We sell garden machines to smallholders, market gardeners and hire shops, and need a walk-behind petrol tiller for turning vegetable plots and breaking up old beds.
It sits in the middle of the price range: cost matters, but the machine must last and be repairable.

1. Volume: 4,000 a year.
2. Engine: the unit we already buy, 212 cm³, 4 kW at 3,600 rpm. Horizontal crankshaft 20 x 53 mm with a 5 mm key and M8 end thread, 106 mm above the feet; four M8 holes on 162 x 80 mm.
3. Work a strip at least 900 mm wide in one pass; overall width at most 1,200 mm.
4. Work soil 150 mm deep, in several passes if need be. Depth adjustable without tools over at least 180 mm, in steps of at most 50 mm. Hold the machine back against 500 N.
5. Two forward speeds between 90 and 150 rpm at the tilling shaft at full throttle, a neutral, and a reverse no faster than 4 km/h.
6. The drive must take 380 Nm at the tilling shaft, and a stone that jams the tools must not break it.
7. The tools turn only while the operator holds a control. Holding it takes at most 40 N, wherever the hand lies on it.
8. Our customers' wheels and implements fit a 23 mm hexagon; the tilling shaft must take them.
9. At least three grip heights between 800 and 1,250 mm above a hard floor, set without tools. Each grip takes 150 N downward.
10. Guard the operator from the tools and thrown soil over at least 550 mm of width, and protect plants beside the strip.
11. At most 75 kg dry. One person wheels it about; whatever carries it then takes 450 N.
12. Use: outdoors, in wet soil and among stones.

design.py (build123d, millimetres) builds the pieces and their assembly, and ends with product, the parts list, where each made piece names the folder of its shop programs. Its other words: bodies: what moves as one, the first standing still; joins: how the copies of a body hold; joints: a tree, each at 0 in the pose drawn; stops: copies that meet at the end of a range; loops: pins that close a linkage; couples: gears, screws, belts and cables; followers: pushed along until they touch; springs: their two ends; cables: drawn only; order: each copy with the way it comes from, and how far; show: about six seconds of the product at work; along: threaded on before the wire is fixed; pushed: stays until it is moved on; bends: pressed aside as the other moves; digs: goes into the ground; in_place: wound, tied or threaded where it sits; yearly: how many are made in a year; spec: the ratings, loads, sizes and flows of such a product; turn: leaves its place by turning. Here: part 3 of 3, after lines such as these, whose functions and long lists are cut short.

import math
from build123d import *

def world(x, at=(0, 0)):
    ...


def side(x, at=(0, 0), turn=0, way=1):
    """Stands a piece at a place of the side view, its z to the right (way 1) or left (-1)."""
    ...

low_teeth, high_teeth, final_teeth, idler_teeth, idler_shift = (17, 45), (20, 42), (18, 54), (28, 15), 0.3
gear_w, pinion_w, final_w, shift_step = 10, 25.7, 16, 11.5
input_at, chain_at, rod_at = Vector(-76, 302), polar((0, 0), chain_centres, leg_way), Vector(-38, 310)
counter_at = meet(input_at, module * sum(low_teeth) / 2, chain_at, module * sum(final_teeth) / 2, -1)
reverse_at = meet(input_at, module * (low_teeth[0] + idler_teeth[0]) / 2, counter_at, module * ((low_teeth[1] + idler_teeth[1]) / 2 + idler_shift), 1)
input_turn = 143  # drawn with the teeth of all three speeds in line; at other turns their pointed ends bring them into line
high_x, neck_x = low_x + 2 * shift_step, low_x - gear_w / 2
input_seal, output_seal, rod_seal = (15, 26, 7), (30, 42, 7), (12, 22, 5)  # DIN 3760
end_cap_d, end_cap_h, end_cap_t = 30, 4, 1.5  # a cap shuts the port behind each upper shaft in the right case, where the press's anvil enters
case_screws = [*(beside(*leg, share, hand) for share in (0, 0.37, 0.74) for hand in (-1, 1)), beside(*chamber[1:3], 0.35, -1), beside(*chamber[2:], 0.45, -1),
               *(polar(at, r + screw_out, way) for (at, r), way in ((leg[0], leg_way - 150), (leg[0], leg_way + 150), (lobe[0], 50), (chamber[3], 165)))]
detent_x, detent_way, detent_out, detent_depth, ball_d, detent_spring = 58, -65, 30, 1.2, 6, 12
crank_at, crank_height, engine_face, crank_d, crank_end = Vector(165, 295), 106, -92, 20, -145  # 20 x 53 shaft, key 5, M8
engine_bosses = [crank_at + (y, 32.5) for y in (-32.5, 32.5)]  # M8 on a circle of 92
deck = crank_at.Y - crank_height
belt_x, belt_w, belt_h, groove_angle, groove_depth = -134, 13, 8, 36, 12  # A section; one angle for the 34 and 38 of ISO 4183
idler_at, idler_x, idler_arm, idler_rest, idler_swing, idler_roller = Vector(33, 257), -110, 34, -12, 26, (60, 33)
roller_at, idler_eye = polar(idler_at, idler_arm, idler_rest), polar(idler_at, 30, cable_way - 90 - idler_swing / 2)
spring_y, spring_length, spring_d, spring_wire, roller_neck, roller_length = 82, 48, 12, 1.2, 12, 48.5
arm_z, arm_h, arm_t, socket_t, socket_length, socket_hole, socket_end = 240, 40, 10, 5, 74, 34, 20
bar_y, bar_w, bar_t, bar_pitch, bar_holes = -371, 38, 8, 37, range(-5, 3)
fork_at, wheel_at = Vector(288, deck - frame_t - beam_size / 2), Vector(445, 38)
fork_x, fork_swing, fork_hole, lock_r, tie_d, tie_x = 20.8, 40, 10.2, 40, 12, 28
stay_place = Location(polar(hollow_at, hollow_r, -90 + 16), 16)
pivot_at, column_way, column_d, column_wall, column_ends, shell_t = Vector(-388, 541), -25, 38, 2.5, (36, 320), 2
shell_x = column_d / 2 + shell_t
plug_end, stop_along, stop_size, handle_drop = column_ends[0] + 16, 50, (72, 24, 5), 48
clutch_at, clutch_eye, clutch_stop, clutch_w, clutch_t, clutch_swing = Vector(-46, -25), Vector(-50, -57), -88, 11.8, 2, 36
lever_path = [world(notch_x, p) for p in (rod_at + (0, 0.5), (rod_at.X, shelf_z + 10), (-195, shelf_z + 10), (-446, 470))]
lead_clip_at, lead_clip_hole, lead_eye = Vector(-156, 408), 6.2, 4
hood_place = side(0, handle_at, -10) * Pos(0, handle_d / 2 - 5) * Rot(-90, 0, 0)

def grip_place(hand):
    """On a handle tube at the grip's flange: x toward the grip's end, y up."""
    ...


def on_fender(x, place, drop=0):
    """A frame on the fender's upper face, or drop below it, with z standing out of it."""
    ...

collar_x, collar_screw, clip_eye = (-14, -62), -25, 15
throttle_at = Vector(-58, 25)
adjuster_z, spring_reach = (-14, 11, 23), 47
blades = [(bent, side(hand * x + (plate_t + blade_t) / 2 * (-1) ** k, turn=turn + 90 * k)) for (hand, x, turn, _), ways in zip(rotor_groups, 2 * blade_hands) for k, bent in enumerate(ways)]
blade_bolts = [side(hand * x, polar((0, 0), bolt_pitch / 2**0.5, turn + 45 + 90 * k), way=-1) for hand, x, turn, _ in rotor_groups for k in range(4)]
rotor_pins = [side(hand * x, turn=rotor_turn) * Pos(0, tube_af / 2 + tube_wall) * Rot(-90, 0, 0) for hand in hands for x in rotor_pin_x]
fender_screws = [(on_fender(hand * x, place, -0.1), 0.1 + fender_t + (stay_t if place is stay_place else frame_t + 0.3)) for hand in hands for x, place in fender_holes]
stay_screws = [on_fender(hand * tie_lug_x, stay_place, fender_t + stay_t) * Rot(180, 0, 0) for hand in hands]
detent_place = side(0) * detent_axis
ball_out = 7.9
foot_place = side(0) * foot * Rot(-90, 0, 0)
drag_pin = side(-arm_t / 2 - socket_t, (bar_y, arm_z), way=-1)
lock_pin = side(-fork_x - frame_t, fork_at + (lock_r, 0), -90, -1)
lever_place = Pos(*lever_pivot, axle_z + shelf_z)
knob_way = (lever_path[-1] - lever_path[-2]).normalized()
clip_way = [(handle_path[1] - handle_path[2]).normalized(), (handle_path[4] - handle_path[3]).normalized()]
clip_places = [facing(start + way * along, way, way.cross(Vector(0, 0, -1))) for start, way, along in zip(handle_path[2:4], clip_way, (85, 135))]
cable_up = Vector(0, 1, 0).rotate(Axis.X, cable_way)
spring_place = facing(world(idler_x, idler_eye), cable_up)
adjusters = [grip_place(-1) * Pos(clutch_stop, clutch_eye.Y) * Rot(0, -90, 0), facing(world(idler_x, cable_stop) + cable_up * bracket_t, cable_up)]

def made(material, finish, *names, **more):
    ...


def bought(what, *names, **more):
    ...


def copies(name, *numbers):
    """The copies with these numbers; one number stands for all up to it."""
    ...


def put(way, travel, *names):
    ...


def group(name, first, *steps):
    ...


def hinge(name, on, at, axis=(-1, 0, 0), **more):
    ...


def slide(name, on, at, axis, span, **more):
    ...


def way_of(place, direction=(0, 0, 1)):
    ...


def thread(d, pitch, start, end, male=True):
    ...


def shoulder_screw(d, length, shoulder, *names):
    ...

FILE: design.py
def rotor_steps(hand):
    """One rotor: tubes welded, blades bolted on, then pinned to the shaft section by section."""
    n, out, inward = int(hand > 0), (hand, 0, 0), (-hand, 0, 0)

    def bolted(g):
        count = lambda k: sum(h == blades[k][0] for h, _ in blades[:k + 1])
        names = [f"{'Right' if blades[k][0] > 0 else 'Left'} blade-{count(k)}" for k in range(4 * g, 4 * g + 4)]
        steps = [put(way_of(blades[4 * g + k][1], right), 130, name) for k, name in enumerate(names)]
        for k in range(4 * g, 4 * g + 4):
            aside = (blade_bolts[k].position - world(blade_bolts[k].position.X)) * 3
            steps += [{"put": [f"Blade {what}-{k + 1}"], "path": [[x, 0, 0], aside]} for what, x in (("bolt", -26), ("nut", 14))]
        return steps

    steps = [group(f"inner rotor {n}", f"Rotor tube-{n + 1}", put(inward, 20, f"Dust cap-{n + 1}"), *(put(out, 320, f"Blade plate-{4 * n + k + 1}") for k in range(3)),
                   *(s for k in range(3) for s in bolted(4 * n + k))),
             group(f"outer rotor {n}", f"Extension tube-{n + 1}", put(out, 70, f"Blade plate-{4 * n + 4}"), put(inward, 50, f"Stub-{2 * n + 1}"), *bolted(4 * n + 3)),
             group(f"disc {n}", f"Side disc-{n + 1}", put(inward, 40, f"Stub-{2 * n + 2}"))]
    for k, section in enumerate(("inner rotor", "outer rotor", "disc")):
        place = rotor_pins[3 * n + k]
        steps += [put(out, 90, f"@{section} {n}"), put(way_of(place), 45, f"Rotor pin-{3 * n + k + 1}"), put(way_of(place, (1, 0, 0)), 22, f"Rotor clip-{3 * n + k + 1}")]
    return steps


def bearing_pair(name, n):
    return f"{name} bearing outer-{n}", f"{name} bearing inner-{n}"


def bearings_of(n):
    return [*bearing_pair("Input", n), *bearing_pair("Gear", 2 * n - 1), *bearing_pair("Gear", 2 * n), *bearing_pair("Output", n)]

left, right, front, rear, above, below = (-1, 0, 0), (1, 0, 0), (0, 1, 0), (0, -1, 0), (0, 0, 1), (0, 0, -1)
black, teal, zinc, oiled = "black paint", "#0a8ca6 paint", "zinc steel", "steel"
engine_unit = "four-stroke petrol engine 212 cm3, 4 kW at 3600 rpm, with tank, muffler and deflector, air filter and recoil starter"
throttle_unit = "friction throttle lever for a 22 mm handlebar"
collar_thread = [thread(5, 0.8, (x, collar_screw, -1), (x, collar_screw, -6), False) for x in collar_x]
clutch_grip, throttle_grip = grip_place(-1), grip_place(1)
column_up = Vector(0, 1, 0).rotate(Axis.X, column_way + 90)
sheath_ends = [(place * Pos(0, 0, adjuster_z[2] - 4)).position for place in adjusters]

sheath = [["handle", sheath_ends[0], way_of(adjusters[0])], ["handle", (-158, -555, 795), (0.5, 0.6, -0.6)], ["frame", (-78, -415, 668), (0, 1, -0.2)],
          ["frame", (-62, -248, 656), (-0.1, 1, -0.2)], ["frame", (-104, -90, 578), (-0.15, 0.85, -0.5)], ["frame", sheath_ends[1], -cable_up]]

product = {
    "name": "Petrol tiller",
    "yearly": 4000,
    "pieces": {
        **made("aluminium A380", "aluminium", "Right case", "Left case"),
        **made("card", "grey card", "Gasket"),
        **made("alloy steel 42CrMo4", oiled, "Input shaft", "Gear shaft", "Output shaft", "Shift rod", "Shift fork"),
        **made("case-hardening steel 16MnCr5", oiled, "Sliding gear", "Low pinion", "High gear", "Low gear", "Final pinion", "Final gear", "Reverse idler", "Reverse pin",
               "Drive sprocket", "Output sprocket"),
        **made("mild steel S235", oiled, "Short spacer", "Long spacer"),
        **made("spring steel", oiled, "Detent spring"),
        **made("stainless steel 304", "stainless steel", "Return spring"),
        **made("alloy steel 42CrMo4", black, "Left blade", "Right blade"),
        **made("structural steel S355", black, "Rotor tube", "Extension tube", "Stub", "Blade plate", "Drag bar", "Drag arm", "Handlebar", "Rail", "Rear bracket"),
        **made("mild steel S235", black, "Engine plate", "Wheel beam", "Fender lug", "Hitch", "Hitch sleeve", "Limit plate", "Socket plate", "Socket end", "Fork plate",
               "Fork tie", "Brace", "Handle cheek", "Engine bracket", "Belt guide"),
        **made("steel DC01", black, "Side disc", "Dust cap", "Clutch bracket", "Belt guard"),
        **made("steel DC01", teal, "Belt cover", "Left fender", "Right fender", "Left shell", "Right shell"),
        **made("mild steel S235", teal, "Fender stay", "Column foot", "Handle stop"),
        **made("structural steel S355", teal, "Column tube"),
        **made("cast steel", teal, "Column head"),
        **made("cast steel", black, "Rosette"),
        **made("mild steel S235", zinc, "Idler arm", "Idler bush", "Lever bush", "Guard spacer"),
        **made("structural steel S355", zinc, "Lever bracket", "Gear lever", "Idler sleeve", "Lever sleeve"),
        **made("steel C45", "blackened steel", "Engine pulley"),
        **made("cast iron", "blackened steel", "Gearbox pulley"),
        **made("PP", "#9a9896 plastic", "Wheel"),
        **made("PP", "black plastic", "Hood"),
        **made("PA6-GF30", "black plastic", "Clutch lever"),
        **made("rubber NR", "black rubber", "Tyre"),
        **made("rubber EPDM", "black rubber", "Grip", "Knob"),
        **bought(engine_unit, "Engine block", material="aluminium", finish="aluminium", grams=10500,
                 threads=[thread(8, 1.25, (engine_face, *tuple(at - crank_at)[:2]), (engine_face + 18, *tuple(at - crank_at)[:2]), False) for at in engine_bosses]),
        **bought(engine_unit, "Crankshaft", material="steel", finish=oiled, threads=[thread(8, 1.25, (0, 0, crank_end), (0, 0, crank_end + 22), False)]),
        **bought(engine_unit, "Fan shroud", material="steel", finish=black, grams=2600),
        **bought(engine_unit, "Fuel tank", material="steel", finish=teal, grams=1100),
        **bought(engine_unit, "Fuel cap", material="PA6", finish="#b8bcc0 plastic", grams=40),
        **bought(engine_unit, "Muffler", material="steel", finish=black, grams=900),
        **bought(engine_unit, "Muffler guard", material="steel", finish="dark grey paint", grams=300),
        **bought(engine_unit, "Air filter", material="PP", finish="black plastic", grams=300),
        **bought("wrapped clutching V-belt A33 (4L350), 13 x 8, 889 outside, aramid cord", "Belt", material="rubber", finish="black rubber"),
        **bought("roller chain 60H, 38 links, riveted endless", "Chain", material="steel", finish=oiled, grams=1350),
        **bought("flat idler roller 60 x 33 on sealed ball bearings", "Roller core", material="steel", finish=zinc),
        **bought("flat idler roller 60 x 33 on sealed ball bearings", "Idler roller", material="steel", finish=zinc, grams=280),
        **bought("flanged plain bearing 16 x 18 x 12, dry-running polymer", "Idler liner", material="acetal (POM)", finish="dark grey plastic"),
        **bought("bronze bush ISO 3547 15 x 17 x 12", "Reverse bush", material="phosphor bronze", finish="bronze"),
        # Open bearings: they run in the case's oil, behind the shaft seals
        **bought("BEARING 6202", "Input bearing outer", "Input bearing inner"),
        **bought("BEARING 6203", "Gear bearing outer", "Gear bearing inner"),
        **bought("ball bearing 6206, 30 x 62 x 16", "Output bearing outer", "Output bearing inner", material="steel", finish=oiled),
        **{f"{name} seal": {"bought": "shaft seal DIN 3760 AS {} x {} x {} NBR, with dust lip".format(*size), "material": "rubber NBR", "finish": "black rubber"}
           for name, size in (("Input", input_seal), ("Output", output_seal), ("Rod", rod_seal))},
        **bought(f"sealing end cap VK {end_cap_d} x {end_cap_h}, NBR on a steel cup", "End cap", material="rubber NBR", finish="black rubber"),
        **bought("vented filler plug M16 x 1.5", "Filler plug", material="steel", finish=zinc, threads=[thread(16, 1.5, (0, 0, 0), (0, 0, -12))]),
        **bought("sealing ring DIN 7603 A 16 x 20 x 1.5", "Filler ring", material="copper", finish="copper"),
        **bought("sealing ring DIN 7603 A 8 x 12 x 1", "Drain ring", material="copper", finish="copper"),
        **bought("cable adjuster M6 x 25 for a 5 mm sheath", "Cable adjuster", material="steel", finish=zinc, threads=[thread(6, 1, *((0, 0, z) for z in adjuster_z[:2]))]),
        **bought("extension spring 2.5 x 16 x 47, 20 N/mm, wound with 50 N", "Cable spring", material="spring steel", finish=zinc, grams=16),
        **bought("parallel key DIN 6885 A 5 x 5 x 25", "Key", material="steel", finish=oiled),
        **bought("clevis pin ISO 2341 B 8 x 40", "Rotor pin", material="steel", finish=zinc),
        **bought("clevis pin ISO 2341 B 8 x 26", "Drag pin", material="steel", finish=zinc),
        **bought("clevis pin ISO 2341 B 8 x 55", "Lock pin", material="steel", finish=zinc),
        **bought("clevis pin ISO 2341 B 16 x 90", "Hitch pin", material="steel", finish=zinc),
        **bought("R-clip 1.8 mm for a pin of 8", "Rotor clip", "Drag clip", "Lock clip", material="spring steel", finish=zinc, flexible=True),
        **bought("R-clip 3.6 mm for a pin of 16", "Hitch clip", material="spring steel", finish=zinc, flexible=True),
        **bought("thick washer DIN 6340 M8", "Crank washer", material="steel", finish=zinc),
        **bought("thick washer DIN 6340 M6", "Pulley washer", material="steel", finish=zinc),
        **bought("wide washer ISO 7093 M6", "Cover washer", "Fender washer", material="steel", finish=zinc),
        **bought("ISO7089 M8", "Lever washer", "Engine washer", "Bracket washer"),
        **bought("ISO7089 M10", "Idler washer"),
        **shoulder_screw(8, 13, 50, "Fork screw"),
        **shoulder_screw(6, 11, 16, "Clutch pivot"),
        **bought("clamp lever M12 x 64", "Clamp lever", material="steel", finish="chrome", threads=[thread(12, 1.75, (0, 0, 34), (0, 0, 64))]),
        **bought("engine stop switch for a 22 mm handlebar", "Stop switch", material="PA6", finish="dark grey plastic", threads=[collar_thread[0]]),
        **bought(throttle_unit, "Throttle body", material="PA6", finish="black plastic", threads=[collar_thread[1]]),
        **bought(throttle_unit, "Throttle lever", material="PA6", finish="dark grey plastic"),
        **bought("cable clip for 22 mm tube", "Cable clip", material="PA6", finish="black plastic", flexible=True),
        **bought("push-in cable clip for 4 mm", "Lead clip", material="PA6", finish="black plastic", flexible=True),
        **bought("ISO2338 6x20", "Case dowel"),
        **bought("spring pin ISO 8752 4 x 22", "Fork pin", material="spring steel", finish=oiled),
        **bought("spring pin ISO 8752 4 x 26", "Stop pin", material="spring steel", finish=oiled),
        **bought("BALL 6", "Detent ball"),
        # Screws that have no lock nut are set with thread locker, which the joins leave out
        **bought("ISO4026 M8x8", "Detent screw"),
        **bought("ISO4762 M5x12", "Collar screw"),
        **bought("ISO4762 M6x25", "Case screw"),
        **bought("TAPPING 4.8x13", "Hood screw"),
        **bought("CLINCH M6", "Clinch nut"),
        **bought("ISO4017 M6x12", "Cover screw", "Shelf screw", "Pulley screw"),
        **bought("ISO4017 M6x16", "Fender screw", "Stay screw"),
        **bought("ISO4017 M8x12", "Drain plug", "Level plug"),
        **bought("ISO4017 M8x16", "Bracket screw"),
        **bought("ISO4017 M8x20", "Rear screw", "Crank screw", "Foot screw"),
        **bought("ISO4017 M8x35", "Engine bolt"),
        **bought("ISO4017 M8x40", "Lever pivot"),
        **bought("ISO4017 M8x65", "Roller bolt"),
        **bought("ISO4017 M8x70", "Guard screw"),
        **bought("ISO4017 M10x25", "Blade bolt"),
        **bought("ISO4017 M10x60", "Limit screw"),
        **bought("ISO4017 M10x65", "Idler pivot"),
        **bought("ISO4017 M10x160", "Front mount bolt", "Rear mount bolt"),
        **bought("ISO7040 M6", "Fender nut", "Stay nut", "Clutch nut"),
        **bought("ISO7040 M8", "Rear nut", "Engine nut", "Foot nut", "Roller nut", "Fork nut", "Lever nut"),
        **bought("ISO7040 M10", "Blade nut", "Mount nut", "Idler nut"),
        **bought("ISO4035 M6", "Adjuster nut"),
        **bought("ISO4032 M10", "Limit nut"),
    },
    "bodies": {
        "frame": ["Right case-1"],
        "engine": ["Crankshaft-1", "Engine pulley-1", "Key-1", "Crank washer-1", "Crank screw-1"],
        "input": ["Input shaft-1", "Gearbox pulley-1", "Key-2", "Pulley washer-1", "Pulley screw-1", *copies("Input bearing inner", 2)],
        "sliding gear": ["Sliding gear-1", "Low pinion-1"],
        "counter": ["Gear shaft-1", "High gear-1", "Low gear-1", "Final pinion-1", *copies("Long spacer", 2), *copies("Gear bearing inner", 1, 3)],
        "reverse": ["Reverse idler-1", *copies("Reverse bush", 2)],
        "final": ["Gear shaft-2", "Final gear-1", "Drive sprocket-1", "Short spacer-1", "Long spacer-3", *copies("Gear bearing inner", 2, 4)],
        "rotor": ["Output shaft-1", "Output sprocket-1", *(copy for name, n in (
            ("Output bearing inner", 2), ("Rotor tube", 2), ("Extension tube", 2), ("Stub", 4), ("Side disc", 2), ("Blade plate", 8), ("Left blade", 16), ("Right blade", 16),
            ("Dust cap", 2), ("Blade bolt", 32), ("Blade nut", 32), ("Rotor pin", 6), ("Rotor clip", 6)) for copy in copies(name, n))],
        "shift": ["Shift rod-1", "Shift fork-1", "Fork pin-1", "Stop pin-1"],
        "detent": ["Detent ball-1"],
        "gear lever": ["Gear lever-1", "Lever bush-1", "Knob-1"],
        "idler": ["Idler arm-1", "Idler bush-1", *copies("Idler liner", 2), "Roller core-1", "Roller bolt-1", "Roller nut-1", "Cable spring-1"],
        "roller": ["Idler roller-1"],
        "handle": ["Handlebar-1", "Brace-1", *copies("Handle cheek", 2), "Rosette-1", "Hood-1", "Hood screw-1", *copies("Grip", 2), "Clutch bracket-1", "Clutch pivot-1",
                   "Clutch nut-1", "Cable adjuster-1", "Adjuster nut-1", "Stop switch-1", "Throttle body-1", *copies("Collar screw", 2), *copies("Cable clip", 2)],
        "clamp": ["Clamp lever-1"],
        "clutch": ["Clutch lever-1"],
        "throttle": ["Throttle lever-1"],
        "drag bar": ["Drag bar-1"],
        "drag pin": ["Drag pin-1"],
        "drag clip": ["Drag clip-1"],
        "fork": [*copies("Fork plate", 2), "Fork tie-1", *copies("Fork screw", 2), *copies("Fork nut", 2)],
        "lock pin": ["Lock pin-1"],
        "lock clip": ["Lock clip-1"],
        "wheel": ["Wheel-1", "Tyre-1"],
    },
    "joins": [
        # MAG welds
        *([a, b, "weld"] for a, others in {
            "Engine plate-1": [*copies("Rail", 2), "Wheel beam-1"], "Rail-1": copies("Fender lug", 1, 2, 5), "Rail-2": copies("Fender lug", 3, 4, 6), "Hitch-1": ["Rear bracket-1"],
            "Limit plate-1": ["Hitch sleeve-1", "Drag arm-1"], "Drag arm-1": copies("Socket plate", 2), "Socket end-1": copies("Socket plate", 2),
            "Fork tie-1": copies("Fork plate", 2), "Idler arm-1": ["Idler bush-1"], "Gear lever-1": ["Lever bush-1"],
            "Engine bracket-1": ["Belt guide-1", "Belt guard-1"], "Belt guard-1": ["Belt guide-1"],
            "Left shell-1": ["Right shell-1", "Column foot-1"], "Right shell-1": ["Column foot-1"], "Column tube-1": ["Left shell-1", "Right shell-1", "Column head-1", "Handle stop-1"],
            "Handlebar-1": [*copies("Handle cheek", 2), "Brace-1", "Clutch bracket-1"], "Rosette-1": ["Handle cheek-2"],
            "Rotor tube-1": ["Dust cap-1", *copies("Blade plate", 3)], "Rotor tube-2": ["Dust cap-2", *copies("Blade plate", 5, 6, 7)],
            "Extension tube-1": ["Blade plate-4", "Stub-1"], "Extension tube-2": ["Blade plate-8", "Stub-3"], "Side disc-1": ["Stub-2"], "Side disc-2": ["Stub-4"]}.items() for b in others),
        *([a, b, "press"] for a, others in {
            "Left case-1": ["Input seal-1", "Output seal-1", "Rod seal-1"], "Sliding gear-1": ["Low pinion-1"],
            "Reverse idler-1": copies("Reverse bush", 2), "Idler bush-1": copies("Idler liner", 2),
            "Right case-1": [*bearings_of(2)[::2], "Output seal-2", *copies("End cap", 3), "Reverse pin-1", *copies("Case dowel", 2)],
            "Input shaft-1": copies("Input bearing inner", 2), "Gear shaft-1": copies("Gear bearing inner", 1, 3), "Gear shaft-2": copies("Gear bearing inner", 2, 4),
            "Output shaft-1": copies("Output bearing inner", 2), "Shift fork-1": ["Fork pin-1"], "Shift rod-1": ["Fork pin-1", "Stop pin-1"],
            "Engine bracket-1": ["Clinch nut-1"], "Lever bracket-1": ["Clinch nut-2"], "Left shell-1": copies("Clinch nut", 3, 4),
            "Wheel-1": ["Tyre-1"], "Gear lever-1": ["Knob-1"], "Handlebar-1": copies("Grip", 2)}.items() for b in others),
        *(["Handlebar-1", b, "clamp"] for b in ("Stop switch-1", "Throttle body-1", *copies("Cable clip", 2))),
        ["Cable spring-1", "Idler arm-1", "linked"], ["Lead clip-1", "Left shell-1", "snap"],
    ],
    # The limit screws are set tight; backed off, they would let the drag arm swing about the hitch pin
    "joints": [
        hinge("engine", "frame", world(belt_x, crank_at)),
        hinge("input", "frame", world(0, input_at)),
        slide("sliding gear", "input", world(0, input_at), right, [-2 * shift_step, 2 * shift_step]),
        hinge("counter", "frame", world(0, counter_at)),
        hinge("reverse", "frame", world(high_x, reverse_at)),
        hinge("final", "frame", world(0, chain_at)),
        hinge("rotor", "frame", world(0)),
        slide("shift", "frame", world(0, rod_at), right, [-2 * shift_step, 2 * shift_step]),
        slide("detent", "frame", (detent_place * Pos(0, 0, ball_out)).position, way_of(detent_place), [0, detent_depth]),
        hinge("gear lever", "frame", lever_place.position, below, range=[-11.4, 11.1], holds_by=["Detent ball-1", "Shift rod-1"]),
        hinge("idler", "frame", world(idler_x, idler_at), right, range=[0, idler_swing]),
        hinge("roller", "idler", world(belt_x, roller_at)),
        {**hinge("handle", "frame", world(0, pivot_at), range={"slide": [-3, 0], "turn": [-handle_drop, 17]}, after={"clamp": 720, "handle.slide": -3},
                 holds_by=["Rosette-1", "Column head-1"]), "type": "turn-slide"},
        {**hinge("clamp", "handle", world(0, pivot_at), range=[0, 3600], pitch=1.75, comes_out=True), "type": "screw"},
        hinge("clutch", "handle", (clutch_grip * Pos(clutch_at)).position, way_of(clutch_grip), range=[0, clutch_swing], holds_by="hand"),
        hinge("throttle", "handle", (throttle_grip * Pos(throttle_at)).position, way_of(throttle_grip), range=[0, 70], holds_by=["Throttle lever-1", "Throttle body-1"]),
        slide("drag clip", "drag pin", drag_pin.position, way_of(drag_pin, (1, 0, 0)), [0, 22], comes_out=True),
        slide("drag pin", "frame", drag_pin.position, left, [0, 30], comes_out=True, after={"drag clip": 22}),
        # Seven of the bar's holes can be pinned, over 222; the column's head stops it short of the lowest
        slide("drag bar", "frame", world(0, (bar_y, arm_z)), above, [-150, 149], comes_out=True, after={"drag clip": 22, "drag pin": 30},
              holds_by=["Drag pin-1", "Drag bar-1"]),
        slide("lock clip", "lock pin", lock_pin.position, way_of(lock_pin, (1, 0, 0)), [0, 22], comes_out=True),
        slide("lock pin", "frame", lock_pin.position, left, [0, 60], comes_out=True, after={"lock clip": 22}),
        hinge("fork", "frame", world(0, fork_at), right, range=[-fork_swing, fork_swing], after={"lock clip": 22, "lock pin": 60}, holds_by=["Lock pin-1", "Fork plate-1"]),
        hinge("wheel", "fork", world(0, wheel_at)),
    ],
    "stops": [{"joint": "fork", "at": a, "between": ["Fork tie-1", "Wheel beam-1"]} for a in (-fork_swing, fork_swing)] + [
        {"joint": "shift", "at": -2 * shift_step, "between": ["Stop pin-1", "Left case-1"]},
        {"joint": "shift", "at": 2 * shift_step, "between": ["Shift rod-1", "Right case-1"]},
        {"joint": "handle.turn", "at": -handle_drop, "between": ["Handle cheek-1", "Handle stop-1"]},
        {"joint": "handle.turn", "at": 17, "between": ["Hood-1", "Column tube-1"]},
        {"joint": "drag bar", "at": 149, "between": ["Drag bar-1", "Column head-1"]},
        {"joint": "clutch", "at": 0, "between": ["Clutch lever-1", "Handlebar-1"]},
        {"joint": "clutch", "at": clutch_swing, "between": ["Clutch lever-1", "Grip-1"]}],
    "loops": [{"between": ["shift", "gear lever"], "type": "slot", "at": lever_path[0] + (0, 0, 3), "axis": above, "along": front}],
    # The drive is given in first gear with the belts tight; they drive only while the clutch lever is held
    # One shift step either way is neutral; two to the left mesh second gear, and two to the right the reverse idler
    "couples": [
        *({"follows": "input", "drive": "engine", "between": ["Gearbox pulley-1", "Engine pulley-1"], "belt": belt} for belt in copies("Belt", 2)),
        {"follows": "counter", "drive": "input", "ratio": -low_teeth[0] / low_teeth[1], "between": ["Low gear-1", "Low pinion-1"]},
        {"follows": "reverse", "drive": "counter", "ratio": -low_teeth[1] / idler_teeth[1], "between": ["Reverse idler-1", "Low gear-1"]},
        {"follows": "final", "drive": "counter", "ratio": -final_teeth[0] / final_teeth[1], "between": ["Final gear-1", "Final pinion-1"]},
        {"follows": "rotor", "drive": "final", "between": ["Output sprocket-1", "Drive sprocket-1"], "belt": "Chain-1"},
        # The lever pulls 19.7 of wire: 13.5 swing the idler, and 6.2 stretch the cable's spring, which also swivels in the arm's hole.
        {"follows": "idler", "drive": "clutch", "ratio": idler_swing / clutch_swing, "cable": True},
    ],
    "followers": [{"joint": "sliding gear", "between": ["Sliding gear-1", "Shift fork-1"], "pushed": True},
                  {"joint": "detent", "between": ["Detent ball-1", "Shift rod-1"], "toward": -1}],
    "bends": [["Belt-1", "Idler roller-1"], ["Belt-2", "Idler roller-1"], ["Drag clip-1", "Drag pin-1"], ["Lock clip-1", "Lock pin-1"]],
    "springs": [
        {"copy": "Return spring-1", "from": ["frame", world(idler_x, (spring_y, deck))], "to": ["idler", world(idler_x, (spring_y, deck + spring_length))]},
        {"copy": "Detent spring-1", "from": ["detent", (detent_place * Pos(0, 0, detent_out - 8 - detent_spring)).position],
         "to": ["frame", (detent_place * Pos(0, 0, detent_out - 8)).position]}],
    "cables": [
        # The clutch cable: its wire, from the lever through both adjusters to the spring on the idler arm, and its sheath
        {"d": 2, "finish": "steel", "through": [["clutch", (clutch_grip * Pos(clutch_eye)).position, way_of(clutch_grip, left)], *sheath,
                                                ["frame", (adjusters[1] * Pos(0, 0, adjuster_z[0])).position, -cable_up],
                                                ["idler", (spring_place * Pos(0, 0, spring_reach)).position, -cable_up]]},
        {"d": 5, "finish": "black rubber", "through": sheath},
        # The stop switch's two cores in one sleeve, to the coil's lead and to earth at the fan shroud; it passes 70 below the exhaust, which blows to the left
        {"d": 4, "finish": "black rubber", "through": [
            ["handle", (clutch_grip * Pos(collar_x[0], -18, -9)).position, way_of(clutch_grip, rear)], ["handle", (-150, -580, 795), (0.5, 0.7, -0.6)],
            ["handle", (clip_places[0] * Pos(0, -clip_eye, 7)).position, -clip_way[0]], ["handle", (-80, -478, 705), (0.2, 0.5, -0.8)],
            ["frame", (-66, -432, 637), (0, 0.5, -0.9)], ["frame", (-45, -288, 545), front], ["frame", world(-shell_x - lead_eye, lead_clip_at), front],
            ["frame", (-34, -78, 528), (0.1, 0.6, -0.8)], ["frame", (0, -56, 501), (1, 0.1, -0.1)], ["frame", (62, -40, 495), (0.6, 0.8, -0.2)], ["frame", (85, 77, 445), front]]},
        # The throttle cable
        {"d": 3, "finish": "black rubber", "through": [
            ["handle", (throttle_grip * Pos(-98, 22, 5)).position, way_of(throttle_grip, left)], ["handle", (186, -574, 858), (-0.4, 0.5, -0.75)],
            ["handle", (clip_places[1] * Pos(0, -clip_eye, 7)).position, -clip_way[1]], ["handle", (120, -503, 719), (0, 0.4, -1)],
            ["frame", (120, -433, 556), (0, 0.45, -1)], ["frame", (110, -301, 424), front], ["frame", (91, 13, 515), (0, 1, 0.3)]]},
    ],
    "order": [
        group("left case", "Left case-1", put(right, 70, "Rod seal")),
        group("cluster", "Sliding gear-1", put(right, 15, "Low pinion")),
        group("shifter", "Shift rod-1", put(right, 110, "Shift fork"), put(above, 30, "Fork pin", "Stop pin"), put(rear, 50, "@cluster")),
        group("reverse", "Reverse idler-1", put(left, 20, "Reverse bush-1"), put(right, 20, "Reverse bush-2"), put(left, 70, "Reverse pin")),
        # The right bearings are pressed on their shafts first, and a sleeve presses their outer rings home. The left ones follow the gears,
        # with an anvil under each shaft's right end, so that no force passes through balls; the left case slides over them
        *(group(f"shaft {n}", shaft, put(right, 120, *bearings_of(2)[2 * n:2 * n + 2])) for n, shaft in enumerate(("Input shaft-1", *copies("Gear shaft", 2), "Output shaft-1"))),
        group("chain drive", "Drive sprocket-1", put(left, 60, "Output sprocket"), {"put": ["Chain-1"], "in_place": "wound"}),
        group("gearbox", "Right case-1", put(left, 70, *copies("Case dowel", 2)), *(put(left, 150, f"@shaft {n}") for n in range(4)), put(left, 90, "@reverse"),
              put(left, 110, *copies("Long spacer", 2, 3)), put(left, 110, "Low gear"), put(left, 110, "Long spacer"),
              put(left, 170, "@chain drive"), put(left, 180, "@shifter"),
              put(left, 60, "Final pinion"), put(left, 60, "Final gear"), put(left, 40, "High gear", "Short spacer"), put(left, 120, *bearings_of(1)),
              put(left, 160, "Gasket"), put(left, 160, "@left case"), put(left, 100, "Input seal", "Output seal", "Drain ring"),
              put(right, 100, "Output seal-2", *copies("End cap", 3), "Drain ring-2", "Filler ring"),
              put(left, 30, *copies("Case screw", len(case_screws)), "Drain plug", *copies("Foot nut", 3, 4)), put(right, 25, "Filler plug", "Level plug", *copies("Foot nut", 2)),
              *(put(way_of(detent_place), 30, name) for name in ("Detent ball", "Detent spring", "Detent screw"))),
        group("frame", "Engine plate-1", put(below, 30, "Wheel beam"), put(rear, 210, *copies("Rail", 2)),
              put(left, 30, *copies("Fender lug", 1, 2, 6)), put(right, 30, *copies("Fender lug", 3, 4, 5))),
        group("hitch", "Rear bracket-1", put(rear, 30, "Hitch")),
        group("drag arm", "Limit plate-1", put(front, 30, "Hitch sleeve"), put(rear, 30, "Drag arm"), put(left, 20, "Socket plate-1"), put(right, 20, "Socket end"),
              put(right, 20, "Socket plate-2")),
        group("column", "Left shell-1", put(right, 20, *copies("Clinch nut", 3, 4)), put(right, 50, "Column tube"), put(right, 50, "Right shell"),
              put(-way_of(foot_place), 20, "Column foot"), put(-column_up.cross(Vector(right)), 30, "Column head"), put(-column_up, 30, "Handle stop"),
              put(left, 15, "Lead clip")),
        group("handlebar", "Handlebar-1", put(front, 40, *copies("Handle cheek", 2)), put(left, 20, "Rosette"), put((0, -0.86, 0.51), 60, "Brace"),
              put(way_of(clutch_grip, (0, -1, 0)), 20, "Clutch bracket")),
        group("idler", "Idler arm-1", put(right, 20, "Idler bush"), put(right, 15, "Idler liner-1"), put(left, 15, "Idler liner-2"), put(left, 50, "Idler sleeve"),
              {"put": ["Cable spring-1"], "in_place": "opened"}),
        group("gear lever", "Gear lever-1", put(right, 20, "Lever bush"), put(knob_way, 50, "Knob")),
        group("fork", "Fork tie-1", put(left, 20, "Fork plate-1"), put(right, 20, "Fork plate-2")),
        group("wheel", "Wheel-1", put(right, 45, "Tyre")),
        *(group(f"adjuster {n}", f"Cable adjuster-{n}", put(-way_of(place), 20, f"Adjuster nut-{n}")) for n, place in enumerate(adjusters, 1)),
        group("guard", "Engine bracket-1", put(rear, 10, "Clinch nut-1"), put(left, 20, "Belt guide"), put(left, 40, "Belt guard"), put(cable_up, 20, "@adjuster 2")),
        group("lever bracket", "Lever bracket-1", put(front, 10, "Clinch nut-2")),

        {"put": ["@frame"]},
        {"put": ["@gearbox"], "path": [[0, 0, 45], [0, -320, 0]]},
        put(rear, 60, "@hitch"), put(left, 170, "Rear mount bolt", "Front mount bolt"), put(right, 25, *copies("Mount nut", 2)),
        put(above, 60, "Rear nut-2"), put(right, 25, "Rear screw"),
        put(left, 280, "Left fender"), put(right, 280, "Right fender"), put(-way_of(on_fender(0, stay_place)), 30, "Fender stay"),
        put(way_of(stay_screws[0]), 17, *copies("Stay screw", 2)), put(-way_of(stay_screws[0]), 10, *copies("Stay nut", 2)),
        *(put(way * way_of(place), travel, f"Fender {what}-{n}") for n, (place, _) in enumerate(fender_screws, 1)
          for what, way, travel in (("washer", 1, 5), ("screw", 1, 17), ("nut", -1, 14))),
        put(way_of(foot_place), 60, "@column"), put(way_of(foot_place), 22, *copies("Foot screw", 4)),
        put(left, 70, "@idler"), put(left, 5, "Idler washer"), put(left, 70, "Idler pivot"), {"put": ["Idler nut-1"], "path": [[15, 0, 0], [0, 0, 60]]},
        put(front, 300, "Engine block", "Crankshaft", "Fan shroud", "Fuel tank", "Fuel cap", "Muffler", "Muffler guard", "Air filter"),
        put(left, 90, "Engine nut-1", "Engine nut-2"), put(right, 120, "Engine nut-3", "Engine nut-4"),
        put(below, 5, *copies("Engine washer", 4)), put(below, 40, *copies("Engine bolt", 4)),
        put(left, 60, "@lever bracket"), put(left, 15, *copies("Shelf screw", 2)),
        put(above, 25, "@gear lever"), put(above, 25, "Lever sleeve"), put(above, 5, "Lever washer"), put(above, 42, "Lever pivot"), put(below, 15, "Lever nut"),
        put(left, 30, "Return spring"), put(above, 8, "Key-1"), put(way_of(side(0, turn=input_turn), (0, 1, 0)), 8, "Key-2"),
        put(left, 70, "@guard"), {"put": copies("Bracket washer", 2), "path": [[-5, 0, 0], [0, 0, 40]]}, {"put": copies("Bracket screw", 2), "path": [[-17, 0, 0], [0, 0, 40]]},
        put(rear, 60, "Guard spacer"), put(above, 60, "Rear nut-1"), put(left, 75, "Guard screw"),
        put(left, 40, "Roller core", "Idler roller"), put(left, 70, "Roller bolt"), {"put": ["Roller nut-1"], "path": [[13, 0, 0], [0, -25, 25]]},
        put(left, 60, "Engine pulley", "Gearbox pulley"),
        put(left, 20, "Crank washer", "Pulley washer"), put(left, 35, "Crank screw", "Pulley screw"),
        {"put": copies("Belt", 2), "in_place": "wound"},  # the endless belts are rolled over the pulleys' rims
        put(left, 70, "Belt cover"), put(front, 10, "Cover washer-1"), put(rear, 10, "Cover washer-2"), put(front, 15, "Cover screw-1"), put(rear, 15, "Cover screw-2"),
        {"put": ["@handlebar"], "path": [[3, 0, 0], [0, -70, 70]]}, put(left, 70, "Clamp lever"),
        put(way_of(hood_place), 70, "Hood"), put(way_of(hood_place), 70, "Hood screw"),
        put(way_of(clutch_grip, (0, -1, 0)), 70, "Clutch lever"), put(way_of(clutch_grip), 30, "Clutch pivot"), put(-way_of(clutch_grip), 15, "Clutch nut"),
        put(way_of(adjusters[0]), 20, "@adjuster 1"),
        put(way_of(clutch_grip, right), 150, "Stop switch"), put(way_of(throttle_grip, right), 220, "Throttle body", "Throttle lever"),
        put(way_of(clutch_grip, right), 120, "Grip-1"), put(way_of(throttle_grip, right), 120, "Grip-2"),
        put(way_of(clutch_grip), 15, "Collar screw-1"), put(way_of(throttle_grip), 15, "Collar screw-2"),
        *(put(way_of(place, rear), 30, f"Cable clip-{n}") for n, place in enumerate(clip_places, 1)),
        put(front, 120, "@fork"), put((0, 0.7, -0.7), 150, "@wheel"), put(left, 70, *copies("Fork screw", 2), "Lock pin"), put(right, 16, *copies("Fork nut", 2)),
        put(way_of(lock_pin, right), 22, "Lock clip"),
        put(rear, 50, "@drag arm"), put(above, 90, "Hitch pin"), put(right, 45, "Hitch clip"),
        put(rear, 12, *copies("Limit nut", 2)), put(rear, 65, *copies("Limit screw", 2)),
        put(below, 150, "Drag bar"), put(left, 30, "Drag pin"), put(way_of(drag_pin, right), 22, "Drag clip"),
        *rotor_steps(-1), *rotor_steps(1),
    ],
    "show": [{"move": {"throttle": 50}, "seconds": 0.7}, {"move": {"clutch": clutch_swing}, "seconds": 0.7},
             {"move": {"engine": 15000}, "seconds": 4, "steady": True}, {"move": {"clutch": 0}, "seconds": 0.5}],
    "digs": [*copies("Left blade", 16), *copies("Right blade", 16), "Drag bar-1"],
    "spec": {
        "size": [None, 1080, None], "grams": 62000,
        "work": [{"drive": "clutch", "by": "hand", "out": "idler", "travel": idler_swing, "newtons": 3700},
                 {"drive": "gear lever", "by": "hand", "out": "shift", "travel": 4 * shift_step, "newtons": 40}],
        "loads": [{"joint": "rotor", "newton_metres": 380}, *({"on": grip, "newtons": 150, "way": below} for grip in copies("Grip", 2)),
                  {"on": "Drag bar-1", "newtons": 500, "way": rear, "at": world(0, (bar_y - 60, arm_z - 300))},
                  {"on": "Tyre-1", "newtons": 450, "way": above}, {"joint": "gear lever", "newtons": 100}],
    },
}
